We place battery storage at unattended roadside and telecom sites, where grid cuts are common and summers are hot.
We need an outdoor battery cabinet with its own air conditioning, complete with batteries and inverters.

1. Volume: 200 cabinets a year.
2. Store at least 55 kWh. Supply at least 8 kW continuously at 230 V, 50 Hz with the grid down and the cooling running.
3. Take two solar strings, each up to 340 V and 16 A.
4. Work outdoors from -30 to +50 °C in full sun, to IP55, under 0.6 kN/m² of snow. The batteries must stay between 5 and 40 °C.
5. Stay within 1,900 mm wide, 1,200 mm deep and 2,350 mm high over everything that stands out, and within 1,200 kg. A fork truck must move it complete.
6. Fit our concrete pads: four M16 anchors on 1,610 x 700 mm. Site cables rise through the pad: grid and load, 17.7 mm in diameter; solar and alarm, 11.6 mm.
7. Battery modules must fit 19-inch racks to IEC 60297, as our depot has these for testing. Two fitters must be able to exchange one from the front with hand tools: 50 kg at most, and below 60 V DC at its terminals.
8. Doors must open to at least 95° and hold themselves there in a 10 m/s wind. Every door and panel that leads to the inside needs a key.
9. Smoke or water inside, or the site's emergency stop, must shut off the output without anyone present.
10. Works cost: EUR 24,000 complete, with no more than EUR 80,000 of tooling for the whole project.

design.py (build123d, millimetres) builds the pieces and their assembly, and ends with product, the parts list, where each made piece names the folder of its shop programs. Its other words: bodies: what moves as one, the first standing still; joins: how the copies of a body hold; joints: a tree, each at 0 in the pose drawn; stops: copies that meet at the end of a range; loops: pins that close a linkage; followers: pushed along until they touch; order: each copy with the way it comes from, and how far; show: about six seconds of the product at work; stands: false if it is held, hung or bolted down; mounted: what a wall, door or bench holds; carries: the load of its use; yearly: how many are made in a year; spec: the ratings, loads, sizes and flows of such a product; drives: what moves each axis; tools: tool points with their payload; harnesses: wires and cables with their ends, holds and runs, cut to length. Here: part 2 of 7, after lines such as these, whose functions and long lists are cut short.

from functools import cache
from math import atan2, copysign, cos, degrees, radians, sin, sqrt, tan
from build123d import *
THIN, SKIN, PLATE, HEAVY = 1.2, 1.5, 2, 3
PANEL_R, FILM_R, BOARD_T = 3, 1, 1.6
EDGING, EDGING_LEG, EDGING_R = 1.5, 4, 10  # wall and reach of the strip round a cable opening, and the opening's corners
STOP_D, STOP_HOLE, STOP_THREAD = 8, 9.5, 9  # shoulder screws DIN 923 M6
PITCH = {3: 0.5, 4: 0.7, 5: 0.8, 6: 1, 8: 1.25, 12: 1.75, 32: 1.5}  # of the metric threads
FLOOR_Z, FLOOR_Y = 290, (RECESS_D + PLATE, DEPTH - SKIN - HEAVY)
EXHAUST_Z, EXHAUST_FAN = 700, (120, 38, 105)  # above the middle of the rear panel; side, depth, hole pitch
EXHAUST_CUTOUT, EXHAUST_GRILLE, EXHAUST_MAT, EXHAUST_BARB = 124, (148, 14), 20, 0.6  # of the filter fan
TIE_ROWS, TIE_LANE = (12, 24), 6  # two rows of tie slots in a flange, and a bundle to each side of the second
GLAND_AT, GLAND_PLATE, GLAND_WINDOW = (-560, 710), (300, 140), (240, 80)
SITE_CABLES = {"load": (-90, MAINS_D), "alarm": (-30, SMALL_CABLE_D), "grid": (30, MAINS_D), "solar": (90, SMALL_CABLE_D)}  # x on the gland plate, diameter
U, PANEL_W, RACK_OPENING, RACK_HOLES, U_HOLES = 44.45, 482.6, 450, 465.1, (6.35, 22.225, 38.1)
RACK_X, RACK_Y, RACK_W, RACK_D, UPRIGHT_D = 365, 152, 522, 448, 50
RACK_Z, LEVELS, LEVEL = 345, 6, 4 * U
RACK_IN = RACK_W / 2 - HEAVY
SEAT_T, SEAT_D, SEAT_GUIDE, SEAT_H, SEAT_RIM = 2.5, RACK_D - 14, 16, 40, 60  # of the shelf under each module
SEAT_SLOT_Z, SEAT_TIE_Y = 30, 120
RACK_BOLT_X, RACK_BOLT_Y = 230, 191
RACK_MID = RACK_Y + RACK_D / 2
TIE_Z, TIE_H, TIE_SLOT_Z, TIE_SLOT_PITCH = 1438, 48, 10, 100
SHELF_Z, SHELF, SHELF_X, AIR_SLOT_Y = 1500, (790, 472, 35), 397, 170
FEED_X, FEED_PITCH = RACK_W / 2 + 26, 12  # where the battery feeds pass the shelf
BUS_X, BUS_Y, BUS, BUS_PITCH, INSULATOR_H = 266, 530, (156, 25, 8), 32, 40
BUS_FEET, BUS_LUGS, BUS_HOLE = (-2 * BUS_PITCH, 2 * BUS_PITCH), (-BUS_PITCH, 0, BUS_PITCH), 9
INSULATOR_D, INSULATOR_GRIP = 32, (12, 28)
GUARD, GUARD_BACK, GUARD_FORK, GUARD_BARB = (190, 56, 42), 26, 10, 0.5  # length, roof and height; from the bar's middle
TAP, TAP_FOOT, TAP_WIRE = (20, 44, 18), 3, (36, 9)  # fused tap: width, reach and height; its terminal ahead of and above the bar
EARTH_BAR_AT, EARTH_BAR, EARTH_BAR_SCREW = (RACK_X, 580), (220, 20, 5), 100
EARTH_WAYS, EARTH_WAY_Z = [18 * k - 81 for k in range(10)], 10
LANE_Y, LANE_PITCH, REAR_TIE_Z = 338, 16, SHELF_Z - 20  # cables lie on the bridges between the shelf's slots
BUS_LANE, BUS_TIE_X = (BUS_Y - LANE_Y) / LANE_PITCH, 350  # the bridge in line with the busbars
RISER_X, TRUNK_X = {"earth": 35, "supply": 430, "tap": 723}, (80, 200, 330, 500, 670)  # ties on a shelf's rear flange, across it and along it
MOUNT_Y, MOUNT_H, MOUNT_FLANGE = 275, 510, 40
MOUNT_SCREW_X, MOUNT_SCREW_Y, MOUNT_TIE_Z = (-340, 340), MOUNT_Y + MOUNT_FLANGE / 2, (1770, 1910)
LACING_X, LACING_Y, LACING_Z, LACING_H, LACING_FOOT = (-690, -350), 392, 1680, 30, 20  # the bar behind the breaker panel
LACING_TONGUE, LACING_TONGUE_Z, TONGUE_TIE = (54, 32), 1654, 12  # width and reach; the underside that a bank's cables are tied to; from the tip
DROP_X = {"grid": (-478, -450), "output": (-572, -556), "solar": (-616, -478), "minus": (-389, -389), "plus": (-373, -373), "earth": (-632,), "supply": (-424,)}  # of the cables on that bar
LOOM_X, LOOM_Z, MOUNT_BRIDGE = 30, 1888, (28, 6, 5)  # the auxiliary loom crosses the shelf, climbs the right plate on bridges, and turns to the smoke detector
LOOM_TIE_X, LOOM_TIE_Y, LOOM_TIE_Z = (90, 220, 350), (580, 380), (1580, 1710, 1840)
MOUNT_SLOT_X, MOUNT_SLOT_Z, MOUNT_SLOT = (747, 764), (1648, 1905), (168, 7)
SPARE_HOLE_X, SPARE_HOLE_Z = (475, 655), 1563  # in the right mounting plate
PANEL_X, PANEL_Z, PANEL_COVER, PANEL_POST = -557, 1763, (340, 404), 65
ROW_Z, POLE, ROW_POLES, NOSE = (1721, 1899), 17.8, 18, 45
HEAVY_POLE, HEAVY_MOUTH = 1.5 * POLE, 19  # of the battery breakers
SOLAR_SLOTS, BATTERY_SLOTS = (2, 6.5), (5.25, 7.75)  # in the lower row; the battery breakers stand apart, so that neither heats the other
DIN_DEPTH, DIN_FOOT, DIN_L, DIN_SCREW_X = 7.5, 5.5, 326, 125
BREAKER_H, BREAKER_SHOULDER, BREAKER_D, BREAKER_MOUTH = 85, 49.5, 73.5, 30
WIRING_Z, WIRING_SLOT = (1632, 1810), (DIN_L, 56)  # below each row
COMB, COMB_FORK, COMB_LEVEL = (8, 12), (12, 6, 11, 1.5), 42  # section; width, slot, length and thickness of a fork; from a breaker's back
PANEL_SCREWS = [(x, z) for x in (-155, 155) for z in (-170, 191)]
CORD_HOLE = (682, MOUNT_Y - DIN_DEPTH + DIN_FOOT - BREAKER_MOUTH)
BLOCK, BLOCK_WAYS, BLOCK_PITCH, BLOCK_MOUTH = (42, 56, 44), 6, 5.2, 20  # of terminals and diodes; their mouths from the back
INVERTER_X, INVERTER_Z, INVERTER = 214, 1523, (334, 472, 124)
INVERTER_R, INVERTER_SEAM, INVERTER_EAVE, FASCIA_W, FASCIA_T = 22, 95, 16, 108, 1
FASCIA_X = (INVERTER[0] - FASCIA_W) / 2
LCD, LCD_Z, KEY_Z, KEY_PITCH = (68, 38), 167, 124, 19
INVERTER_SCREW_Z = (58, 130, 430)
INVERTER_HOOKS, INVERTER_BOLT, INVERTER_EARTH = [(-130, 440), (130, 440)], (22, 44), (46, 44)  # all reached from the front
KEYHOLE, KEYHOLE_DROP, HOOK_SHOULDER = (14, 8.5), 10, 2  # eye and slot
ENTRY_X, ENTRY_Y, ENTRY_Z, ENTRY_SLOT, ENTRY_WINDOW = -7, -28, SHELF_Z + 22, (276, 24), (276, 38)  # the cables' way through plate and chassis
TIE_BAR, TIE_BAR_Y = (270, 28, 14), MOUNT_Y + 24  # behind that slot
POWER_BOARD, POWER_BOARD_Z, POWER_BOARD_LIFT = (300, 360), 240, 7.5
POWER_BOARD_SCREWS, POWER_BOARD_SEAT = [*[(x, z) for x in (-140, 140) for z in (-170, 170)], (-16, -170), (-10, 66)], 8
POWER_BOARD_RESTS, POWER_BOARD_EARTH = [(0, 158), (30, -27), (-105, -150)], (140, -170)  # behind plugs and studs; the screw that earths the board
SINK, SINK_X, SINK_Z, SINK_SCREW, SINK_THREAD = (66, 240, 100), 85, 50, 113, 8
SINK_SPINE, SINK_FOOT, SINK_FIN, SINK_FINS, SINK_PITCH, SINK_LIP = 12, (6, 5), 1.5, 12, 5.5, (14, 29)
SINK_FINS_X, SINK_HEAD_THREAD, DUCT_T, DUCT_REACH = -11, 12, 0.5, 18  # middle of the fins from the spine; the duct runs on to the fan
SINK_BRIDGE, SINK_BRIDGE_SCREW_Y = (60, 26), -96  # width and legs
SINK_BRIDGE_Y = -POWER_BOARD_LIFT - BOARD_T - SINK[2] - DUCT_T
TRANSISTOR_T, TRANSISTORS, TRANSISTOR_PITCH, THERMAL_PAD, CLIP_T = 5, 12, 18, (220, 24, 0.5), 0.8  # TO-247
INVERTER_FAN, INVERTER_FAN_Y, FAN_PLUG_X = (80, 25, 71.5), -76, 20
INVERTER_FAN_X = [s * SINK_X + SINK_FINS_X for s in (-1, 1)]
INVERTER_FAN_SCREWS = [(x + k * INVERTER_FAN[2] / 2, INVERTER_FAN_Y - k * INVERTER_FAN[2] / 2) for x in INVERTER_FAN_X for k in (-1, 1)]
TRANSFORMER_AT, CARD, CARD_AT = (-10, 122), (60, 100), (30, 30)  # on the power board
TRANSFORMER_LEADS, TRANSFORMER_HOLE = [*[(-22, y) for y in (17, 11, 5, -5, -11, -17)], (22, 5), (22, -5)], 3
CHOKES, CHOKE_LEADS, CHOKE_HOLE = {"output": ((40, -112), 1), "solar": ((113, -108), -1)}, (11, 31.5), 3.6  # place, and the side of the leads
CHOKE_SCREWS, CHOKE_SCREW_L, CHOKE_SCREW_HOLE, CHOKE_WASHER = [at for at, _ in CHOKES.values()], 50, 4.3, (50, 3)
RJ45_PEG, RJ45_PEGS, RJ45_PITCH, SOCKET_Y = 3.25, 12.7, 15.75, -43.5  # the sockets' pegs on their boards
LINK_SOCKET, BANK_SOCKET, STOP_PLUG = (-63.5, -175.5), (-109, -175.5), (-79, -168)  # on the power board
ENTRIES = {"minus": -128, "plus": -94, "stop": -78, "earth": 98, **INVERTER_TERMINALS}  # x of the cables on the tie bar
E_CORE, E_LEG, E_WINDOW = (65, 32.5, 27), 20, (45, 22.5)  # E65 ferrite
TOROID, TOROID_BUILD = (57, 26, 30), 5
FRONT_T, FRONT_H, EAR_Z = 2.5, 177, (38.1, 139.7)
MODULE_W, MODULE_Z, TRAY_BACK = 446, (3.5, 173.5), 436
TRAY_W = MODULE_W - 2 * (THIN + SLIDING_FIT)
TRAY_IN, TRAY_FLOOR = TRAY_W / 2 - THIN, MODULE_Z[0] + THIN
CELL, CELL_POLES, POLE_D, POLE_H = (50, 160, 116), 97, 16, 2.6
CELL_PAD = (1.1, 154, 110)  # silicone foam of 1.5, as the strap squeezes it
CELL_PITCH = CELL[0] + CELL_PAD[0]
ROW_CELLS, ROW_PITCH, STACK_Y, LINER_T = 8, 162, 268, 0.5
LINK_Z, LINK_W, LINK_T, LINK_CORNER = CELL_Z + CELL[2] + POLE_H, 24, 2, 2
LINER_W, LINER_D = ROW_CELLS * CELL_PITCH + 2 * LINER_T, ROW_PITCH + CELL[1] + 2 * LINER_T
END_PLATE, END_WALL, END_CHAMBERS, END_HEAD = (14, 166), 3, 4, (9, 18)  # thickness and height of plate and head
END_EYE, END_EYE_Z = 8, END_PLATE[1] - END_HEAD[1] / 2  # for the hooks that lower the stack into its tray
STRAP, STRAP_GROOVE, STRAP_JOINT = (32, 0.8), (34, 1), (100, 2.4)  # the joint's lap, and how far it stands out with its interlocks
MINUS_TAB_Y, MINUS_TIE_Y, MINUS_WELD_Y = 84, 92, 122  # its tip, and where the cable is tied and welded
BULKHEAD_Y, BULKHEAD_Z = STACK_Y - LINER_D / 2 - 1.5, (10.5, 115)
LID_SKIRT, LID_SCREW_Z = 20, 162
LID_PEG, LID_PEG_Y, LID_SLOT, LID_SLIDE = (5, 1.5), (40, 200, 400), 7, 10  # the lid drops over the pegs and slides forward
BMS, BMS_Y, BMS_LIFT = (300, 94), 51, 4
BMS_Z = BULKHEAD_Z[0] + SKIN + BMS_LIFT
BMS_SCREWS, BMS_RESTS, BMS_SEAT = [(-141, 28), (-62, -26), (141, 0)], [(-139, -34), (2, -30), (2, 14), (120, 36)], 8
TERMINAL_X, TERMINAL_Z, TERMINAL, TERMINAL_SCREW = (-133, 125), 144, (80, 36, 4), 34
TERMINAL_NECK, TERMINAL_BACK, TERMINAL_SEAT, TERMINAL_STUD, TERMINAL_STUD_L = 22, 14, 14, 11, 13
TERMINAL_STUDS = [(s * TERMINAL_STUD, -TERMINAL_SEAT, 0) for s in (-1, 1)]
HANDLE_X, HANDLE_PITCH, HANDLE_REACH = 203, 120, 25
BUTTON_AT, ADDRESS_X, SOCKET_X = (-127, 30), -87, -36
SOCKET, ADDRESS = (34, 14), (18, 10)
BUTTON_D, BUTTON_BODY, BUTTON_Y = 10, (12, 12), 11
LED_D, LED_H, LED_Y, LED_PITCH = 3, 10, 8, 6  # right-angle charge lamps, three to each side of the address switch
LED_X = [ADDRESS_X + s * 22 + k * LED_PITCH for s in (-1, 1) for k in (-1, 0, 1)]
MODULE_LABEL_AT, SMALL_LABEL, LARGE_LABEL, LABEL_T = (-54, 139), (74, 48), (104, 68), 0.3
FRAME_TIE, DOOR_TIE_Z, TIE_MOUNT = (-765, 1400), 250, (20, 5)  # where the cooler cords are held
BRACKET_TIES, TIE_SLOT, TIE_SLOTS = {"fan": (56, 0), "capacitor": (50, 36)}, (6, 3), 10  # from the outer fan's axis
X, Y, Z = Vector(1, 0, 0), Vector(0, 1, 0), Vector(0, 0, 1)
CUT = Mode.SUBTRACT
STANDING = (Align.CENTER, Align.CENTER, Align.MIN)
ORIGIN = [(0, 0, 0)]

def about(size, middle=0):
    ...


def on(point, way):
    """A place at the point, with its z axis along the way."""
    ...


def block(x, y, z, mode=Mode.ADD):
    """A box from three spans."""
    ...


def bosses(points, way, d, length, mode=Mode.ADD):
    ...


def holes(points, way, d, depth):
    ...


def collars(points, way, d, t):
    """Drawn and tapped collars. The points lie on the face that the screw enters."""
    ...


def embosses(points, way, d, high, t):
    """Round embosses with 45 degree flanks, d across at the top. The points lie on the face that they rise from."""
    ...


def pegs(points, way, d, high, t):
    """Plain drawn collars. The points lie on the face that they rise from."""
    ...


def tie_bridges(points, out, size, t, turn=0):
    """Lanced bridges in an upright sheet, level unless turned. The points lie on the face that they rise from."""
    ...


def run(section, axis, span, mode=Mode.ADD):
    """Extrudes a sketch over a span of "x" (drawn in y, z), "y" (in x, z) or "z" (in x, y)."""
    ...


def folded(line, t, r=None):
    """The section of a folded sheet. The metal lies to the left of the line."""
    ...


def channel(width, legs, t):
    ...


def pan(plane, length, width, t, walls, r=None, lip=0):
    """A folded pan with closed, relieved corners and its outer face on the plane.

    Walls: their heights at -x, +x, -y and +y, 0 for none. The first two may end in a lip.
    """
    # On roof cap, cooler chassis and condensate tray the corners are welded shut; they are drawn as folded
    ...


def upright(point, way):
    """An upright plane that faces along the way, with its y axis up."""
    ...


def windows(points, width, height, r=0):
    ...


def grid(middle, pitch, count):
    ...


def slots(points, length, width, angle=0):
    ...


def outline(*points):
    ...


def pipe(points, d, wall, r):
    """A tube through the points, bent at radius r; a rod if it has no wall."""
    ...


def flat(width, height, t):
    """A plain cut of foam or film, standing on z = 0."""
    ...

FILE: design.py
# Racks, shelves and distribution


@cache
def make_right_upright():
    """Tapped M6 in the IEC 60297 pattern. Its outer corner is on z, its foot on z = 0."""
    pattern = [RACK_Z - FLOOR_Z + k * U + z for k in range(-1, 4 * LEVELS + 1) for z in U_HOLES]
    with BuildPart() as post:
        run(folded([((RACK_OPENING - RACK_W) / 2, 0), (0, 0), (0, UPRIGHT_D)], HEAVY), "z", (0, SHELF_Z - PLATE - FLOOR_Z))
        holes([((RACK_HOLES - RACK_W) / 2, 0, z) for z in pattern], Y, 6, HEAVY)
    return post.part


def mirrored(piece):
    with BuildPart() as other_hand:
        mirror(piece, Plane.YZ)
    return other_hand.part


def make_left_upright():
    return mirrored(make_right_upright())


def make_module_shelf():
    """A seat on z = 0 between two guides for the module's sides. Welded to all four uprights, it keeps the rack square."""
    guide = RACK_OPENING / 2
    half = [(guide, -SEAT_T), (guide, SEAT_GUIDE), (RACK_IN, SEAT_GUIDE), (RACK_IN, SEAT_H)]
    with BuildPart() as shelf:
        run(folded([*[(-x, z) for x, z in reversed(half)], *half], SEAT_T), "y", about(SEAT_D))
        run(windows([(0, 0)], RACK_OPENING - 2 * SEAT_RIM, SEAT_D - 2 * SEAT_RIM, 20), "z", (-SEAT_T, 0), CUT)  # air
        run(slots(grid((0, SEAT_SLOT_Z), (FEED_PITCH, 0), (4, 1)), 8, 3, 90), "x", about(2 * RACK_IN), CUT)  # for cable ties
        run(slots([(y, SEAT_SLOT_Z - 2) for y in about(2 * SEAT_TIE_Y)], 12, 4), "x", about(2 * RACK_IN), CUT)
    return shelf.part


def make_rack_angle():
    """Foot of a rack's side, bolted through the floor."""
    with BuildPart() as angle:
        run(folded([(-46, 0), (0, 0), (0, 32)], HEAVY), "y", about(SEAT_D))
        holes([(RACK_BOLT_X - RACK_IN, y, 0) for y in about(2 * RACK_BOLT_Y)], Z, 10, HEAVY)
    return angle.part


def make_rack_tie():
    with BuildPart() as tie:
        run(folded([(15, TIE_H / 2), (0, TIE_H / 2), (0, -TIE_H / 2), (15, -TIE_H / 2)], PLATE), "x", about(2 * RACK_IN - 12))
        run(slots(grid((0, TIE_SLOT_Z), (TIE_SLOT_PITCH, 0), (5, 1)), 16, 5), "y", (0, PLATE), CUT)  # for cable ties
        holes([(x, 0, -6) for x in (-118, -72, 72, 118)], Y, 7, PLATE)
    return tie.part


def bus_studs(side):
    """The x of a busbar's bolts from the middle of its rack: insulator, three lugs, insulator. Side -1 is the plus bar."""
    return [side * (BUS_X + (2 - k) * BUS_PITCH) for k in range(5)]


def shelf_pan(cord_holes):
    """Drawn for the right bay. Its upper face is on z = 0, the middle of its rack on z."""
    middle, mount_y = SHELF_X - RACK_X, MOUNT_SCREW_Y - RACK_MID
    ladder = [(x - RACK_X, LANE_Y + (k - 0.5) * LANE_PITCH - RACK_MID) for k in range(12) for x in (85, 200, 300, 400, 500)[k < 5 :]]
    risers = [*RISER_X.values(), *[-GLAND_AT[0] - x for x, _ in SITE_CABLES.values()]]
    with BuildPart() as shelf:
        pan(Plane((middle, 0, 0), x_dir=X, z_dir=-Z), *SHELF[:2], PLATE, [SHELF[2]] * 4)
        run(slots(grid((0, -AIR_SLOT_Y), (30, 0), (13, 1)), 90, 11, 90), "z", (-PLATE, 0), CUT)  # air
        run(slots(ladder + [(BUS_TIE_X - RACK_X, y - RACK_MID) for y in about(LANE_PITCH, BUS_Y)], 76, 7), "z", (-PLATE, 0), CUT)  # air and cable ties
        run(slots([(x - RACK_X, y - RACK_MID) for x in about(TIE_SLOTS, LOOM_X) for y in LOOM_TIE_Y], 14, 4, 90), "z", (-PLATE, 0), CUT)
        run(slots([(x - RACK_X, z - SHELF_Z) for x in TRUNK_X for z in about(TIE_SLOTS, REAR_TIE_Z)], 14, 4), "y", about(2 * PLATE, SHELF[1] / 2), CUT)
        run(slots([(a, REAR_TIE_Z - SHELF_Z) for x in risers for a in about(LANE_PITCH, x - RACK_X)], 14, 4, 90), "y", about(2 * PLATE, SHELF[1] / 2), CUT)
        run(slots([(x, REAR_TIE_Z - SHELF_Z) for x in about(LANE_PITCH, -FRAME_TIE[0] - RACK_X)], 14, 4, 90), "y", about(2 * PLATE, -SHELF[1] / 2), CUT)
        holes([(-FEED_X, 0, 0), (FEED_X, 0, 0), *[(x - RACK_X, y - RACK_MID, 0) for x, y in cord_holes]], -Z, 40, PLATE)
        collars([(middle + x, mount_y, 0) for x in MOUNT_SCREW_X], -Z, 6, PLATE)
        collars([(s * EARTH_BAR_SCREW, EARTH_BAR_AT[1] - RACK_MID, 0) for s in (-1, 1)], -Z, 6, PLATE)
        collars([(x, BUS_Y - RACK_MID, 0) for s in (-1, 1) for x in bus_studs(s)[::4]], -Z, 8, PLATE)
    return shelf.part


def make_right_shelf():
    return shelf_pan([])


def make_left_shelf():
    return mirrored(shelf_pan([CORD_HOLE]))


def mounting_plate(side):
    """Its face is on y = 0, the middle of its foot at the origin."""
    across, up = side * (INVERTER_X - SHELF_X), INVERTER_Z - SHELF_Z
    with BuildPart() as plate:
        pan(upright((0, 0, MOUNT_H / 2), Y), SHELF[0], MOUNT_H, PLATE, [MOUNT_FLANGE] * 4)
        run(slots([(side * (x - SHELF_X), z - SHELF_Z) for x in MOUNT_SLOT_X for z in MOUNT_SLOT_Z], *MOUNT_SLOT, 90), "y", (0, PLATE), CUT)
        holes([*[(x, MOUNT_FLANGE / 2, 0) for x in MOUNT_SCREW_X], (0, MOUNT_FLANGE / 2, MOUNT_H - PLATE)], Z, 7, PLATE)
        collars([(across + x, 0, up + z) for x, z in (*INVERTER_HOOKS, INVERTER_BOLT)], Y, 6, PLATE)
        run(slots([(across + INVERTER_EARTH[0], up + INVERTER_EARTH[1] + KEYHOLE_DROP / 2)], KEYHOLE_DROP + 12, 12, 90), "y", (0, PLATE), CUT)  # clears the inverter's earth thread
        run(windows([(across + ENTRY_X, ENTRY_Z - SHELF_Z)], *ENTRY_SLOT, EDGING_R), "y", (0, PLATE), CUT)  # inverter cables
        if side < 0:
            collars([(PANEL_X + SHELF_X + s * DIN_SCREW_X, 0, z - SHELF_Z) for s in (-1, 1) for z in ROW_Z], Y, 4, PLATE)
            collars([(PANEL_X + SHELF_X + x, 0, PANEL_Z - SHELF_Z + z) for x, z in PANEL_SCREWS], Y, 4, PLATE)
            run(windows([(PANEL_X + SHELF_X, z - SHELF_Z) for z in WIRING_Z], *WIRING_SLOT, EDGING_R), "y", (0, PLATE), CUT)  # panel wiring
            run(slots([(y, z - SHELF_Z) for y in TIE_ROWS for z in MOUNT_TIE_Z], 24, 4, 90), "x", about(2 * PLATE, -SHELF[0] / 2), CUT)  # for cable ties
        else:
            holes([(x - SHELF_X, 0, SPARE_HOLE_Z - SHELF_Z) for x in SPARE_HOLE_X], Y, 7, PLATE)
            for places, turn in (([(x, LOOM_Z) for x in LOOM_TIE_X], 0), ([(LOOM_X, z) for z in LOOM_TIE_Z], 90)):
                tie_bridges([(x - SHELF_X, PLATE, z - SHELF_Z) for x, z in places], Y, MOUNT_BRIDGE, PLATE, turn)
    return plate.part


def make_left_mounting_plate():
    return mounting_plate(-1)


def make_right_mounting_plate():
    return mounting_plate(1)


def breaker_x(slot):
    """The middle of a two-pole place in a row, from the left."""
    return PANEL_X + (2 * slot + 1 - ROW_POLES / 2) * POLE


def make_lacing_bar():
    """Stands off the back of the left mounting plate, with a tie slot to each side of every cable that drops past it or runs under its two tongues."""
    middle, half, deep = sum(LACING_X) / 2, (LACING_X[1] - LACING_X[0]) / 2, LACING_Y - MOUNT_Y - 2 * PLATE
    ties = sorted({a - middle for drops in DROP_X.values() for x in drops for a in about(LANE_PITCH, x)})
    (wide, reach), under, back = LACING_TONGUE, LACING_TONGUE_Z - LACING_Z, deep + PLATE
    with BuildPart() as bar:
        run(folded([(-half - LACING_FOOT, 0), (-half, 0), (-half, deep), (half, deep), (half, 0), (half + LACING_FOOT, 0)], PLATE), "z", about(LACING_H))
        run(slots([(x, 0) for x in ties], 14, 4, 90), "y", (deep, back), CUT)
        for x in (breaker_x(slot) - middle for slot in BATTERY_SLOTS):
            run(folded([(back - reach, under), (back, under), (back, -LACING_H / 2)], PLATE), "x", about(wide, x))
            run(slots([(a, back - reach + TONGUE_TIE) for pole in about(HEAVY_POLE, x) for a in about(LANE_PITCH, pole)], 14, 4, 90), "z", (under, under + PLATE), CUT)
    return bar.part


def make_tie_bar():
    """Takes the pull of an inverter's cables, each tied to a bridge of its own. Its back is on z = 0."""
    long, wide, high = TIE_BAR
    ties = sorted({a - ENTRY_X for x in ENTRIES.values() for a in about(LANE_PITCH, x)})
    with BuildPart() as bar:
        run(Rot(0, 0, 180) * channel(wide, high, SKIN), "x", about(long))
        run(slots([(x, 0) for x in ties], 12, 4, 90), "z", (-SKIN, 0), CUT)
    return bar.part


def edging(opening, t):
    """A strip that pinches the edge of an opening all round. The sheet lies from z = 0 to t."""
    wide, high = opening
    with BuildPart() as strip:
        for grown, span, mode in ((EDGING_LEG, (-EDGING, t + EDGING), Mode.ADD), (EDGING_LEG, (0.1, t - 0.1), CUT), (0, (0, t), Mode.ADD), (-EDGING, (-EDGING, t + EDGING), CUT)):
            run(windows([(0, 0)], wide + 2 * grown, high + 2 * grown, EDGING_R + grown), "z", span, mode)
    return strip.part


def make_panel_edging():
    return edging(WIRING_SLOT, PLATE)


def make_plate_edging():
    return edging(ENTRY_SLOT, PLATE)


def make_inverter_edging():
    return edging(ENTRY_WINDOW, SKIN)


def make_busbar():
    with BuildPart() as bar:
        Box(*BUS, align=STANDING)
        holes([(x, 0, 0) for x in BUS_FEET], Z, BUS_HOLE, BUS[2])  # over the insulators
        holes([(x, 0, 0) for x in BUS_LUGS], Z, 8, BUS[2])  # tapped M8
    return bar.part


def make_busbar_insulator():
    with BuildPart() as post:
        Cylinder(INSULATOR_D / 2, INSULATOR_H, align=STANDING)
        with BuildSketch(Plane.XY.offset(INSULATOR_GRIP[0])):
            RegularPolygon(20, 8)
        extrude(amount=INSULATOR_GRIP[1] - INSULATOR_GRIP[0])
        bosses(ORIGIN, -Z, 8, 10)
        holes([(0, 0, INSULATOR_H)], -Z, 8, 14)
    return post.part


def make_fused_tap():
    """Its foot lies on the bar at z = 0, under its own M8 bolt; the fuse sits between foot and terminal."""
    (wide, reach, high), bolt = TAP, make_bolt_m8x20()
    with BuildPart() as tap:
        run(slots([(0, -wide / 2)], 2 * wide, wide, 90), "z", (0, TAP_FOOT))
        block(about(wide), (-reach, -BUS[1] / 2), (0, high))
        bosses([(0, -reach, high / 2)], -Y, 12, 6)  # the fuse's cap
        add(Pos(0, 0, TAP_FOOT) * bolt)
    return tap.part


def make_busbar_guard():
    """Covers bar, lugs and bolts from above, behind and below. Two forks in its floor, on z = 0, snap round the insulators."""
    long, roof, high = GUARD
    with BuildPart() as guard:
        run(folded([(-GUARD_FORK, 0), (GUARD_BACK, 0), (GUARD_BACK, high), (GUARD_BACK - roof, high)], SKIN, PANEL_R), "x", about(long))
        holes([(x, 0, 0) for x in BUS_FEET], Z, INSULATOR_D + 0.2, SKIN)
        for x in BUS_FEET:
            neck, mouth = INSULATOR_D / 2 - GUARD_BARB, INSULATOR_D / 2 + 1
            run(Pos(x, 0) * outline((-neck, 0), (-neck, -GUARD_FORK / 2), (-mouth, -GUARD_FORK), (mouth, -GUARD_FORK), (neck, -GUARD_FORK / 2), (neck, 0)), "z", (0, SKIN), CUT)
            run(slots([(a, 0) for a in about(INSULATOR_D + 14, x)], 38, 2, 90), "z", (0, SKIN), CUT)  # frees the prongs
    return guard.part


def make_earth_bar():
    with BuildPart() as bar:
        Box(*EARTH_BAR, align=STANDING)
        holes([(s * EARTH_BAR_SCREW, 0, 0) for s in (-1, 1)], Z, 6.6, EARTH_BAR[2])
        block(about(180), about(10), (0, EARTH_WAY_Z + 7))
        bosses([(x, 0, EARTH_WAY_Z + 7) for x in EARTH_WAYS], Z, 8, 4)  # its clamping screws
        holes([(x, -5, EARTH_WAY_Z) for x in EARTH_WAYS], Y, 6.5, 10)
    return bar.part


def make_breaker_cover():
    """The middle of its face is at the origin."""
    with BuildPart() as cover:
        pan(upright((0, 0, 0), Y), *PANEL_COVER, THIN, [PANEL_POST] * 4)
        run(windows([(0, z - PANEL_Z) for z in ROW_Z], ROW_POLES * POLE + 1, NOSE + 1), "y", (0, THIN), CUT)
        holes([(x, 0, z) for x, z in PANEL_SCREWS], Y, 5, THIN)
        block(about(70, -CORD_HOLE[0] - PANEL_X), (20, PANEL_POST), about(6, -PANEL_COVER[1] / 2), CUT)  # cooler cords
    return cover.part


def make_marker_strip():
    return flat(ROW_POLES * POLE, 12, LABEL_T)


def top_hat(length):
    """IEC 60715, its back on z = 0."""
    run(folded([(-17.5, DIN_DEPTH - 1), (-13.5, DIN_DEPTH - 1), (-13.5, 0), (13.5, 0), (13.5, DIN_DEPTH - 1), (17.5, DIN_DEPTH - 1)], 1, 0.8), "x", about(length))


def make_din_rail():
    with BuildPart() as rail:
        top_hat(DIN_L)
        run(slots(grid((0, 0), (25, 0), (11, 1)), 15, 5.3), "z", (0, 1), CUT)
    return rail.part


def make_auxiliary_rail():
    with BuildPart() as rail:
        top_hat(PANEL_W)
        run(slots([(x, 0) for x in about(RACK_HOLES)], 10, 7), "z", (0, 1), CUT)
    return rail.part


def rail_foot(width):
    block(about(width), about(32), (0, DIN_FOOT), CUT)
    block(about(width), about(35.2), (DIN_FOOT - 1.2, DIN_FOOT), CUT)


def make_terminal_block():
    """Six terminals above and six below, with its foot over a rail along x."""
    wide, high, deep = BLOCK
    with BuildPart() as case:
        Box(*BLOCK, align=STANDING)
        rail_foot(wide)
        run(windows(grid((0, 0), (BLOCK_PITCH, high), (BLOCK_WAYS, 2)), 4, 16), "z", about(5, BLOCK_MOUTH), CUT)
        holes([(x, y, deep) for x, y in grid((0, 0), (BLOCK_PITCH, high - 12), (BLOCK_WAYS, 2))], -Z, 4, 6)  # to the clamping screws
    return case.part


def modular_device(poles, heavy=False, earthed=False):
    """DIN 43880 housing with its foot over a rail along x. Heavy: wide poles, with terminals for 50 mm2. Earthed: one terminal below, for all poles."""
    pole = HEAVY_POLE if heavy else POLE
    width = poles * pole - 0.2
    terminals = grid((0, BREAKER_H / 2), (pole, 0), (poles, 1)) + grid((0, -BREAKER_H / 2), (pole, 0), (1 if earthed else poles, 1))
    with BuildPart() as case:
        block(about(width), about(BREAKER_H), (0, BREAKER_SHOULDER))
        block(about(width), about(NOSE), (0, BREAKER_D))
        rail_foot(width)
        if heavy:
            run(windows(terminals, HEAVY_MOUTH, 24), "z", about(HEAVY_MOUTH, BREAKER_MOUTH), CUT)
        else:
            run(windows(terminals, 9, 16), "z", about(8, BREAKER_MOUTH), CUT)
            run(windows(terminals, COMB_FORK[0] + 0.5, 24), "z", about(COMB_FORK[3], COMB_LEVEL), CUT)
        run(windows(grid((0, 0), (pole, 0), (poles - 1, 1)), 0.8, NOSE), "z", (BREAKER_D - 1, BREAKER_D), CUT)
    return case.part


def make_breaker():
    return modular_device(2)


def make_battery_breaker():
    return modular_device(2, heavy=True)


def make_auxiliary_supply():
    return modular_device(2)


def make_surge_protector():
    return modular_device(4, earthed=True)


def comb(breakers):
    """Two-pole fork busbar. It lies on the breakers at y = 0."""
    (wide, slot, long, t), forks = COMB_FORK, grid((0, -COMB_FORK[2] / 2), (POLE, 0), (2 * breakers, 1))
    with BuildPart() as bar:
        block(about(2 * breakers * POLE - 3), (0, COMB[0]), about(COMB[1], COMB_LEVEL))
        run(windows(forks, wide, long), "z", about(t, COMB_LEVEL))
        run(slots([(x, -long) for x, _ in forks], 16, slot, 90), "z", about(t, COMB_LEVEL), CUT)
    return bar.part


def make_cooler_comb():
    return comb(2)


def make_load_comb():
    return comb(4)


def make_grid_comb():
    return comb(5)


def breaker_toggle(pole):
    with BuildPart() as toggle:
        for x in about(pole):
            run(outline((-18, 0), (-2, 0), (-12, 9), (-18, 9)), "x", about(12, x))
        block(about(2 * pole - 4), (-20, -13), (6, 11))
    return toggle.part


def make_breaker_toggle():
    return breaker_toggle(POLE)


def make_battery_breaker_toggle():
    return breaker_toggle(HEAVY_POLE)


# Battery module, in the module's coordinates


def cell_x(k):
    return (k - (ROW_CELLS - 1) / 2) * CELL_PITCH - CELL_PAD[0] / 2


def pole_y(row, end):
    """Row and end are -1 at the front and 1 at the rear."""
    return STACK_Y + row * ROW_PITCH / 2 + end * CELL_POLES / 2


PLUS_CELL, MINUS_CELL = 2, 3  # in the front row, where the string of sixteen begins and ends


def make_module_front():
    """IEC 60297 panel, 4U."""
    board_top = BMS_Z + BOARD_T
    with BuildPart() as front:
        with BuildSketch(Plane.XZ):
            with Locations((0, LEVEL / 2)):
                RectangleRounded(PANEL_W, FRONT_H, 3)
                with GridLocations(2 * HANDLE_X, HANDLE_PITCH, 2, 2):
                    Circle(2.5, mode=CUT)  # tapped M5
            with Locations(*[(x, z) for x in about(RACK_HOLES) for z in EAR_Z]):
                SlotOverall(10, 7, mode=CUT)
            with Locations(*[(x, TERMINAL_Z) for x in TERMINAL_X]):
                Rectangle(TERMINAL_NECK + 1, TERMINAL_NECK + 1, mode=CUT)
                with GridLocations(2 * TERMINAL_SCREW, 0, 2, 1):
                    Circle(2, mode=CUT)  # tapped M4
            for x, (wide, high) in ((SOCKET_X, SOCKET), (ADDRESS_X, ADDRESS)):
                with Locations((x, board_top + high / 2)):
                    Rectangle(wide + 1.5, high + 1.5, mode=CUT)
            with Locations(BUTTON_AT):
                Circle(BUTTON_D / 2 + 0.5, mode=CUT)
            with Locations(*[(x, board_top + LED_H) for x in LED_X]):
                Circle(LED_D / 2 + 0.25, mode=CUT)
        extrude(amount=-FRONT_T)
    return front.part


def make_module_tray():
    high = MODULE_Z[1] - MODULE_Z[0] - 2 * THIN
    with BuildPart() as tray:
        pan(Plane((0, (FRONT_T + TRAY_BACK) / 2, MODULE_Z[0])), TRAY_W, TRAY_BACK - FRONT_T, THIN, (high, high, 0, high))
        for s in (-1, 1):
            pegs([(s * TRAY_W / 2, y, LID_SCREW_Z) for y in LID_PEG_Y], X * s, *LID_PEG, THIN)
        collars([(0, TRAY_BACK, LID_SCREW_Z)], -Y, 4, THIN)
        run(windows(grid((0, 143), (40, 0), (8, 1)), 30, 4), "y", (TRAY_BACK - THIN, TRAY_BACK), CUT)  # way out for vent gas
    return tray.part


def make_module_lid():
    """Hooks under the tray's pegs by six bayonet slots; one screw in its rear skirt keeps it from sliding back."""
    front, back = FRONT_T + 0.5, TRAY_BACK + THIN
    with BuildPart() as lid:
        pan(Plane((0, (front + back) / 2, MODULE_Z[1]), x_dir=X, z_dir=-Z), MODULE_W, back - front, THIN, (LID_SKIRT, LID_SKIRT, LID_SKIRT, 0))
        run(slots([(y - LID_SLIDE / 2, LID_SCREW_Z) for y in LID_PEG_Y], LID_SLIDE + LID_SLOT, LID_SLOT), "x", about(MODULE_W), CUT)
        run(windows([(y - LID_SLIDE, LID_SCREW_Z - LID_SKIRT / 2) for y in LID_PEG_Y], LID_SLOT, LID_SKIRT), "x", about(MODULE_W), CUT)
        holes([(0, back, LID_SCREW_Z)], -Y, 5, THIN)
    return lid.part


def make_module_bulkhead():
    """Closes the cell room. Its shelf carries the board on seven embosses, three of them tapped M3."""
    low, high = BULKHEAD_Z
    screws, rests = ([(x, BMS_Y + y, low + SKIN) for x, y in seats] for seats in (BMS_SCREWS, BMS_RESTS))
    with BuildPart() as wall:
        pan(upright((0, BULKHEAD_Y, (low + high) / 2), -Y), 2 * TRAY_IN, high - low, SKIN, (20, 20, BULKHEAD_Y - 6, 0))
        embosses(screws + rests, Z, BMS_SEAT, BMS_LIFT, SKIN)
        holes(screws, Z, 3, BMS_LIFT)
    return wall.part


def make_cell_liner():
    """Parts the cells from tray, end plates and strap."""
    with BuildPart() as liner:
        pan(Plane.XY, LINER_W, LINER_D, LINER_T, [CELL[2] + LINER_T] * 4, FILM_R)
    return liner.part


def stack_plate_section():
    """A hollow beam that lies on the cells at x = 0, grooved for the strap. Its rib reaches up under the lid."""
    (t, high), (groove, sunk), pitch = END_PLATE, STRAP_GROOVE, (CELL[2] - END_WALL) / END_CHAMBERS
    with BuildSketch() as section:
        Rectangle(t, CELL[2], align=Align.MIN)
        with Locations((t, high)):
            Rectangle(END_WALL, high, align=Align.MAX)
            Rectangle(*END_HEAD, align=Align.MAX)
        chamfer(section.vertices().sort_by_distance((t, 0, 0))[0], 1.5)
        with Locations((t, CELL[2] / 2)):
            Rectangle(2 * sunk, groove, mode=CUT)
        with Locations(((t - sunk) / 2, CELL[2] / 2)), GridLocations(0, pitch, 1, END_CHAMBERS):
            Rectangle(t - sunk - 2 * END_WALL, pitch - END_WALL, mode=CUT)
    return section.sketch


def make_stack_end_plate():
    """Its ends are mitred, so that the strap turns in two easy bends."""
    (t, high), half = END_PLATE, LINER_D / 2
    with BuildPart() as plate:
        run(stack_plate_section(), "y", about(LINER_D))
        run(outline((0, -half), (t, t - half), (t, half - t), (0, half)), "z", (0, high), Mode.INTERSECT)
        holes([(t, 0, END_EYE_Z)], -X, END_EYE, END_HEAD[0])
    return plate.part


def make_stack_strap():
    """Closed round both end plates while a press holds them at 3 kN a row. Its joint lies at the back."""
    bevel, back = END_PLATE[0] - STRAP_GROOVE[1], LINER_D / 2 + STRAP[1]
    with BuildPart() as strap:
        with BuildSketch() as loop:
            Rectangle(LINER_W + 2 * bevel, LINER_D)
            inside = chamfer(loop.vertices(), bevel)
            offset(amount=STRAP[1])
            add(inside, mode=CUT)
        extrude(amount=STRAP[0] / 2, both=True)
        block(about(STRAP_JOINT[0]), (back, back + STRAP[1]), about(STRAP[0]))
        run(windows(grid((0, 0), (20, 14), (3, 2)), 12, 6), "y", (back, back + STRAP_JOINT[1]))
    return strap.part


def make_cell():
    with BuildPart() as cell:
        Box(*CELL, align=STANDING)
        chamfer(cell.edges().filter_by_position(Axis.Z, 0, CELL[2] / 2), 2)
        block(about(20), about(26), (CELL[2] - 1, CELL[2]), CUT)  # vent
        bosses([(0, y, CELL[2]) for y in about(CELL_POLES)], Z, POLE_D, POLE_H)
        # The stuck-on pad parts it from its neighbour, and takes up scatter and swelling; it is drawn in one with the cell
        block((CELL[0] / 2, CELL[0] / 2 + CELL_PAD[0]), about(CELL_PAD[1]), about(CELL_PAD[2], CELL[2] / 2))
    return cell.part


def link(pitch):
    """Joins two poles along x, with a hump that gives as the cells swell."""
    end = pitch / 2 + 11
    with BuildPart() as strap:
        run(folded([(-end, 0), (-11, 0), (-4, 4), (4, 4), (11, 0), (end, 0)], LINK_T), "y", about(LINK_W))
        chamfer(strap.edges().filter_by(Axis.Z), LINK_CORNER)
        holes([(x, 0, 0) for x in about(pitch)], Z, 4, LINK_T)  # the welder sights the pole through these
    return strap.part


def make_cell_link():
    return link(CELL_PITCH)


def make_row_link():
    return link(ROW_PITCH - CELL_POLES)

def make_plus_lead():
    """From the first pole to the back of the plus terminal."""
    a, b, half, end = TERMINAL_X[0], cell_x(PLUS_CELL), LINK_W / 2, pole_y(-1, -1) + 11
    with BuildPart() as lead:
        run(folded([(TERMINAL_BACK, TERMINAL_Z + half), (TERMINAL_BACK, LINK_Z), (40, LINK_Z)], LINK_T, 3 * LINK_T), "x", about(LINK_W, a))
        with BuildSketch(Plane.XY.offset(LINK_Z)):
            Polygon((a - half, 40), (a + half, 40), (a + half, 52), (b + half, 102), (b + half, end), (b - half, end), (b - half, 113), (a - half, 63), align=None)
        extrude(amount=LINK_T)
        holes([(a, TERMINAL_BACK, TERMINAL_Z)], Y, 9, LINK_T)
    return lead.part


def make_minus_tab():
    """Takes the cell cable on the bench, and is then welded to the last pole like a link."""
    x, pole = cell_x(MINUS_CELL), pole_y(-1, -1)
    with BuildPart() as tab:
        block(about(LINK_W, x), (MINUS_TAB_Y, pole + 11), (LINK_Z, LINK_Z + LINK_T))
        chamfer(tab.edges().filter_by(Axis.Z), LINK_CORNER)
        holes([(x, pole, LINK_Z)], Z, 4, LINK_T)
        run(slots([(a, MINUS_TIE_Y) for a in about(TIE_SLOTS, x)], *TIE_SLOT, 90), "z", (LINK_Z, LINK_Z + LINK_T), CUT)
    return tab.part


def board(size, screws=(), leads=()):
    """A bare board with its M3 holes, and those of wires and pegs as (place, diameter)."""
    with BuildPart() as bare:
        with BuildSketch():
            RectangleRounded(*size, 2)
            if screws:
                with Locations(*screws):
                    Circle(1.6, mode=CUT)
            for at, d in leads:
                with Locations(at):
                    Circle(d / 2, mode=CUT)
        extrude(amount=BOARD_T)
    return bare.part


def socket_pegs(at, ports):
    return [(Vector(at) + X * x, RJ45_PEG) for x in about(RJ45_PEGS + (ports - 1) * RJ45_PITCH)]


def make_management_board():
    return board(BMS, BMS_SCREWS, socket_pegs((SOCKET_X, SOCKET_Y), 2))


def make_plus_terminal():
    """Feed-through block with two M8 studs between barriers; its flange lies on y = 0."""
    (wide, high, t), screw = TERMINAL, make_screw_m4x8()
    with BuildPart() as body:
        run(windows([(0, 0)], wide, high, 6), "y", (-t, 0))
        block(about(54), (-TERMINAL_SEAT, 0), about(TERMINAL_NECK))
        run(windows(grid((0, 0), (51, 0), (2, 1)), 3, high), "y", (-TERMINAL_SEAT - 14, 0))
        block(about(TERMINAL_NECK), (0, TERMINAL_BACK), about(TERMINAL_NECK))
        bosses(TERMINAL_STUDS, -Y, 8, TERMINAL_STUD_L)
        with Locations(*[on((x, -t, 0), -Y) for x in about(2 * TERMINAL_SCREW)]):
            add(screw)
        holes([(0, TERMINAL_BACK, 0)], -Y, 8, 13)
    return body.part


def make_minus_terminal():
    block_with_studs, bolt = make_plus_terminal(), make_bolt_m8x12()
    with BuildPart() as body:
        add(block_with_studs)
        add(on((0, TERMINAL_BACK + LINK_T, 0), Y) * bolt)
        bosses([(0, TERMINAL_BACK, 0)], -Y, 8, 13)
    return body.part


def make_module_handle():
    """A bail that folds flat toward +x between two screwed eye posts."""
    half = HANDLE_PITCH / 2
    with BuildPart() as handle:
        pipe([(0, -8, -half), (HANDLE_REACH, -8, -half), (HANDLE_REACH, -8, half), (0, -8, half)], 7, 0, 12)
        bosses([(0, 0, -half), (0, 0, half)], -Y, 13, 14)
        bosses([(0, 0, -half), (0, 0, half)], Y, 5, 5)
    return handle.part


def make_power_button():
    """Stands on the board, with its cap through the front."""
    high, deep = BUTTON_AT[1] - BMS_Z - BOARD_T, about(BUTTON_BODY[1], BUTTON_Y)
    with BuildPart() as button:
        bosses([(0, deep[0], high)], -Y, BUTTON_D, deep[0] + 1.5)
        fillet(button.edges().sort_by(Axis.Y)[0], 1)
        block(about(BUTTON_BODY[0]), deep, (0, high + BUTTON_BODY[0] / 2))
    return button.part


def make_small_label():
    return flat(*SMALL_LABEL, LABEL_T)


def make_large_label():
    return flat(*LARGE_LABEL, LABEL_T)


# Inverter: the housing in the inverter's coordinates, what stands on the power board about its own foot


def make_inverter_chassis():
    wide, high, deep = INVERTER[0] - 2 * THIN, INVERTER[1] - 2 * INVERTER_EAVE, INVERTER[2] - 2 * THIN
    top = INVERTER[1] - INVERTER_EAVE
    seats, rests, chokes = ([(x, -SKIN, POWER_BOARD_Z + z) for x, z in places] for places in (POWER_BOARD_SCREWS, POWER_BOARD_RESTS, CHOKE_SCREWS))
    eye, slot = KEYHOLE
    with BuildPart() as chassis:
        pan(upright((0, 0, INVERTER[1] / 2), -Y), wide, high, SKIN, [deep] * 4)
        holes([(x, 0, z - KEYHOLE_DROP) for x, z in INVERTER_HOOKS], -Y, eye, SKIN)
        run(slots([(x, z + (STOP_D - slot - KEYHOLE_DROP) / 2) for x, z in INVERTER_HOOKS], KEYHOLE_DROP + slot, slot, 90), "y", (-SKIN, 0), CUT)
        holes([(INVERTER_BOLT[0], 0, INVERTER_BOLT[1])], -Y, 7, SKIN)
        collars([(INVERTER_EARTH[0], -SKIN, INVERTER_EARTH[1])], Y, 6, SKIN)  # for the earth lug alone, on a bare patch
        embosses(seats + rests + chokes, -Y, POWER_BOARD_SEAT, POWER_BOARD_LIFT - SKIN, SKIN)
        holes(seats, -Y, 3, POWER_BOARD_LIFT)  # tapped M3
        holes(chokes, -Y, 4, POWER_BOARD_LIFT)  # tapped M4
        run(windows(grid((-60, 94), (10, 0), (8, 1)), 5, 50), "x", about(wide), CUT)  # air inlets
        run(windows([(ENTRY_X, ENTRY_Y)], *ENTRY_WINDOW, EDGING_R), "z", about(4, INVERTER_EAVE), CUT)  # cables
        for s, x in zip((-1, 1), INVERTER_FAN_X):
            collars([(s * wide / 2, 12 - INVERTER[2], z) for z in INVERTER_SCREW_Z], X * -s, 3, SKIN)
            run(windows(grid((x, INVERTER_FAN_Y), (9, 0), (7, 1)), 6, 64), "z", about(4, top), CUT)  # fan outlets
        holes([(x, y, top) for x, y in INVERTER_FAN_SCREWS], -Z, 5.5, SKIN)
        holes([(-wide / 2, SINK_BRIDGE_SCREW_Y, POWER_BOARD_Z + SINK_Z)], X, 5, wide)
    return chassis.part


def inverter_face(x, z):
    """The part of the round-cornered front that lies within two spans."""
    with BuildSketch() as face:
        RectangleRounded(INVERTER[0] - 4 * THIN, INVERTER[1], INVERTER_R, align=(Align.CENTER, Align.MIN))
        with Locations((sum(x) / 2, sum(z) / 2)):
            Rectangle(x[1] - x[0], z[1] - z[0], mode=Mode.INTERSECT)
    return face.sketch


def inverter_cover(span, skirt):
    wide, _, deep = INVERTER
    run(inverter_face(about(wide), span), "y", (-deep, THIN - deep))
    run(Pos(0, -deep) * channel(wide, 20, THIN), "z", skirt)
    holes([(-wide / 2, 12 - deep, z) for z in INVERTER_SCREW_Z if skirt[0] < z < skirt[1]], X, 3.8, wide)


def display_openings(span):
    run(windows([(FASCIA_X, LCD_Z)], LCD[0] + 1, LCD[1] + 1), "y", span, CUT)
    run(windows(grid((FASCIA_X, KEY_Z), (KEY_PITCH, 0), (4, 1)), 13, 7), "y", span, CUT)


def make_inverter_cover():
    with BuildPart() as cover:
        inverter_cover((INVERTER_SEAM + 1, INVERTER[1]), (INVERTER_SEAM + 1, INVERTER[1] - INVERTER_R))
        display_openings((-INVERTER[2], THIN - INVERTER[2]))
    return cover.part


def make_inverter_terminal_cover():
    with BuildPart() as cover:
        inverter_cover((0, INVERTER_SEAM - 1), (INVERTER_R, INVERTER_SEAM - 1))
    return cover.part


def make_upper_fascia():
    span = (-INVERTER[2] - FASCIA_T, -INVERTER[2])
    with BuildPart() as fascia:
        run(inverter_face(about(FASCIA_W, FASCIA_X), (INVERTER_SEAM + 1, INVERTER[1])), "y", span)
        display_openings(span)
    return fascia.part


def make_lower_fascia():
    with BuildPart() as fascia:
        run(inverter_face(about(FASCIA_W, FASCIA_X), (0, INVERTER_SEAM - 1)), "y", (-INVERTER[2] - FASCIA_T, -INVERTER[2]))
    return fascia.part


def make_inverter_display():
    """Its frame lies behind the cover on y = 0; the glass is at the origin."""
    with BuildPart() as display:
        block(about(84), (0, 10), (KEY_Z - LCD_Z - 10, LCD[1] / 2 + 8))
        block(about(LCD[0]), (-THIN - FASCIA_T, 0), about(LCD[1]))
        run(windows(grid((0, KEY_Z - LCD_Z), (KEY_PITCH, 0), (4, 1)), 12, 6), "y", (-3, 0))
    return display.part


def choke_leads(name):
    (x, y), side = CHOKES[name]
    return grid((x, y + side * CHOKE_LEADS[1]), (CHOKE_LEADS[0], 0), (2, 1))


def make_power_board():
    sink_screws = grid((0, SINK_Z), (2 * SINK_X, 2 * SINK_SCREW), (2, 2))
    leads = [(Vector(TRANSFORMER_AT) + p, TRANSFORMER_HOLE) for p in TRANSFORMER_LEADS] + [(p, CHOKE_HOLE) for name in CHOKES for p in choke_leads(name)]
    return board(POWER_BOARD, POWER_BOARD_SCREWS + sink_screws, leads + socket_pegs(LINK_SOCKET, 1) + socket_pegs(BANK_SOCKET, 1) + [(at, CHOKE_SCREW_HOLE) for at in CHOKE_SCREWS])


def make_control_card():
    return board(CARD)


def sink_section():
    """A spine on a narrow foot. The transistors lie against it at +x, under the fins and the lip that holds their clip."""
    wide, _, high = SINK
    fins = [high - SINK_FIN - k * SINK_PITCH for k in range(SINK_FINS)]
    bars = [(0, 0, *SINK_FOOT), (0, SINK_FOOT[1], SINK_SPINE, high - SINK_FOOT[1]), (SINK_LIP[0] + PLATE / 2, SINK_LIP[1], PLATE, fins[-1] - SINK_LIP[1])]
    with BuildSketch() as section:
        for x, z, *size in bars + [(SINK_FINS_X, z, wide, SINK_FIN) for z in fins]:
            with Locations((x, z)):
                Rectangle(*size, align=(Align.CENTER, Align.MIN))
    return section.sketch


def make_heat_sink():
    with BuildPart() as sink:
        run(sink_section(), "y", about(SINK[1]))
        holes([(0, y, 0) for y in about(2 * SINK_SCREW)], Z, 3, SINK_THREAD)  # tapped M3
        holes([(0, y, 0) for y in about(2 * SINK_SCREW)], Z, 3 - PITCH[3], SINK_THREAD + 1)
        holes([(0, 0, SINK[2])], -Z, 4, SINK_HEAD_THREAD)  # tapped M4
        holes([(0, 0, SINK[2])], -Z, 4 - PITCH[4], SINK_HEAD_THREAD + 2 * PITCH[4])
    return sink.part


def make_air_duct():
    """In the sink's coordinates: it closes the fins' sides, so that the fan draws through their whole length."""
    wide, long, high = SINK
    (left, right), low = about(wide + 2 * FILM_R, SINK_FINS_X), high - SINK_FIN - (SINK_FINS - 1) * SINK_PITCH
    with BuildPart() as duct:
        run(folded([(left, low), (left, high), (right, high), (right, low)], DUCT_T, FILM_R), "y", (-long / 2, long / 2 + DUCT_REACH))
        holes([(0, 0, high)], Z, 5, DUCT_T)
    return duct.part


def make_sink_bridge():
    """Carries both heat sinks between the chassis's sides. It lies on their ducts at y = 0."""
    (wide, leg), half = SINK_BRIDGE, INVERTER[0] / 2 - THIN - SKIN - 0.2
    with BuildPart() as bridge:
        run(Pos(0, -PLATE) * channel(2 * half, leg, PLATE), "z", about(wide))
        holes([(x, 0, 0) for x in about(2 * SINK_X)], -Y, 5, PLATE)
        holes([(-half, SINK_BRIDGE_SCREW_Y - SINK_BRIDGE_Y, 0)], X, 4, 2 * half)  # tapped M4
    return bridge.part


def make_thermal_pad():
    return flat(*THERMAL_PAD)


def make_transistor_clip():
    """In the sink's coordinates: it is sprung 0.2 into spine and lip, and a finger presses 0.6 into each transistor."""
    spine, knee = SINK_SPINE / 2 - 0.2, (SINK_LIP[0] - 0.3, SINK_LIP[1] + 2)
    face = spine + THERMAL_PAD[2] + TRANSISTOR_T - 0.6
    with BuildPart() as clip:
        run(folded([(spine, knee[1] + 6.3), knee, (face, 15), (face + 3.5, 9)], CLIP_T, 4 * CLIP_T), "y", about(TRANSISTORS * TRANSISTOR_PITCH - 3))
        run(windows(grid((0, 16), (TRANSISTOR_PITCH, 0), (TRANSISTORS - 1, 1)), 3, 20), "x", (spine, SINK[0]), CUT)
    return clip.part


def make_ferrite_core_half():
    """Its mating face is on y = 0."""
    with BuildPart() as core:
        with BuildSketch():
            Rectangle(*E_CORE[:2], align=(Align.CENTER, Align.MIN))
            Rectangle(*E_WINDOW, align=(Align.CENTER, Align.MIN), mode=CUT)
            Rectangle(E_LEG, E_WINDOW[1], align=(Align.CENTER, Align.MIN))
        extrude(amount=E_CORE[2] / 2, both=True)
    return core.part


BOBBIN_BORE, BOBBIN_FLANGE, BOBBIN_L = (E_LEG + 0.4, E_CORE[2] + 0.4), (E_WINDOW[0] - 0.6, 52), 2 * E_WINDOW[1]


def make_transformer_bobbin():
    with BuildPart() as bobbin:
        block(about(BOBBIN_BORE[0] + 2.4), about(BOBBIN_L), about(BOBBIN_BORE[1] + 2.4))
        for s in (-1, 1):
            block(about(BOBBIN_FLANGE[0]), (s * BOBBIN_L / 2, s * (BOBBIN_L / 2 - 1.5)), about(BOBBIN_FLANGE[1]))
            block(about(BOBBIN_FLANGE[0]), (s * BOBBIN_L / 2, s * (BOBBIN_L / 2 + 8)), (-BOBBIN_FLANGE[1] / 2, 2 - BOBBIN_FLANGE[1] / 2))  # foot, bonded to the board
        block(about(BOBBIN_BORE[0]), about(BOBBIN_L), about(BOBBIN_BORE[1]), CUT)
    return bobbin.part


def make_transformer_winding():
    with BuildPart() as winding:
        with BuildSketch(Plane.XZ):
            RectangleRounded(BOBBIN_FLANGE[0] - 2, BOBBIN_FLANGE[1] - 2.6, 9)
            Rectangle(BOBBIN_BORE[0] + 2.4, BOBBIN_BORE[1] + 2.4, mode=CUT)
        extrude(amount=BOBBIN_L / 2 - 1.5, both=True)
    return winding.part


def make_choke_core():
    outer, inner, high = TOROID
    with BuildPart() as core:
        Cylinder(outer / 2, high)
        Hole(inner / 2)
    return core.part


def make_choke_winding():
    """The shell of wire round the core."""
    outer, inner, high = TOROID
    with BuildPart() as winding:
        with BuildSketch(Plane.XZ):
            with Locations(((outer + inner) / 4, 0)):
                RectangleRounded((outer - inner) / 2 + 2 * TOROID_BUILD, high + 2 * TOROID_BUILD, TOROID_BUILD)
                Rectangle((outer - inner) / 2, high, mode=CUT)
        revolve(axis=Axis.Z)
        with PolarLocations((outer + TOROID_BUILD) / 2, 1, 180):
            Box(2 * TOROID_BUILD, 4, high - 4, mode=CUT)  # the first and last turn part here
    return winding.part


def axial_fan(side, deep, pitch):
    """Frame, hub and five blades; it stands on z = 0."""
    corners = grid((0, 0), (pitch, pitch), (2, 2))
    with BuildPart() as fan:
        for span in ((0, 4), (deep - 4, deep)):
            run(windows([(0, 0)], side, side, 5), "z", span)
        Cylinder(side / 2 - 0.5, deep, align=STANDING)
        holes(ORIGIN, Z, side - 4, deep)
        holes([(x, y, 0) for x, y in corners], Z, 4.3, deep)
        Cylinder(0.22 * side, deep - 2, align=STANDING)
        block(about(side - 2), about(4), (0, 3))
        block(about(4), about(side - 2), (0, 3))
        with Locations((0, 0, deep / 2 + 1)), PolarLocations(0.31 * side, 5):
            Box(0.27 * side, 0.24 * side, 1.5, rotation=(35, 0, 0))
    return fan.part


def make_inverter_fan():
    return axial_fan(*INVERTER_FAN)


def make_exhaust_fan():
    """A filter fan: louvred grille, room for the mat, and fan. It snaps into the panel, whose inner face is on z = 0."""
    (wide, proud), neck, hook = EXHAUST_GRILLE, EXHAUST_CUTOUT - 0.4, EXHAUST_CUTOUT / 2 + EXHAUST_BARB
    with BuildPart() as unit:
        run(windows([(0, 0)], wide, wide, 4), "z", (-PLATE - proud, -PLATE))
        block(about(neck), about(neck), (-PLATE, EXHAUST_MAT))
        block(about(neck - 4), about(neck - 4), (-proud, EXHAUST_MAT - 2), CUT)
        run(windows(grid((0, 0), (0, 12), (1, 9)), neck - 10, 7), "z", (-PLATE - proud, -proud), CUT)
        holes(ORIGIN, Z, EXHAUST_FAN[0] - 4, EXHAUST_MAT)
        run(windows(grid((0, 6), (14, 0), (2, 1)), 2, 16), "x", about(neck), CUT)  # frees the arm of each catch
        run(windows([(0, 13)], 14, 2), "x", about(neck), CUT)
        for s in (-1, 1):
            run(outline((s * (neck / 2 - 1), 0), (s * hook, 0), (s * hook, 1), (s * (neck / 2 - 1), 8)), "y", about(12))
        with Locations((0, 0, EXHAUST_MAT)):
            add(axial_fan(*EXHAUST_FAN))
    return unit.part
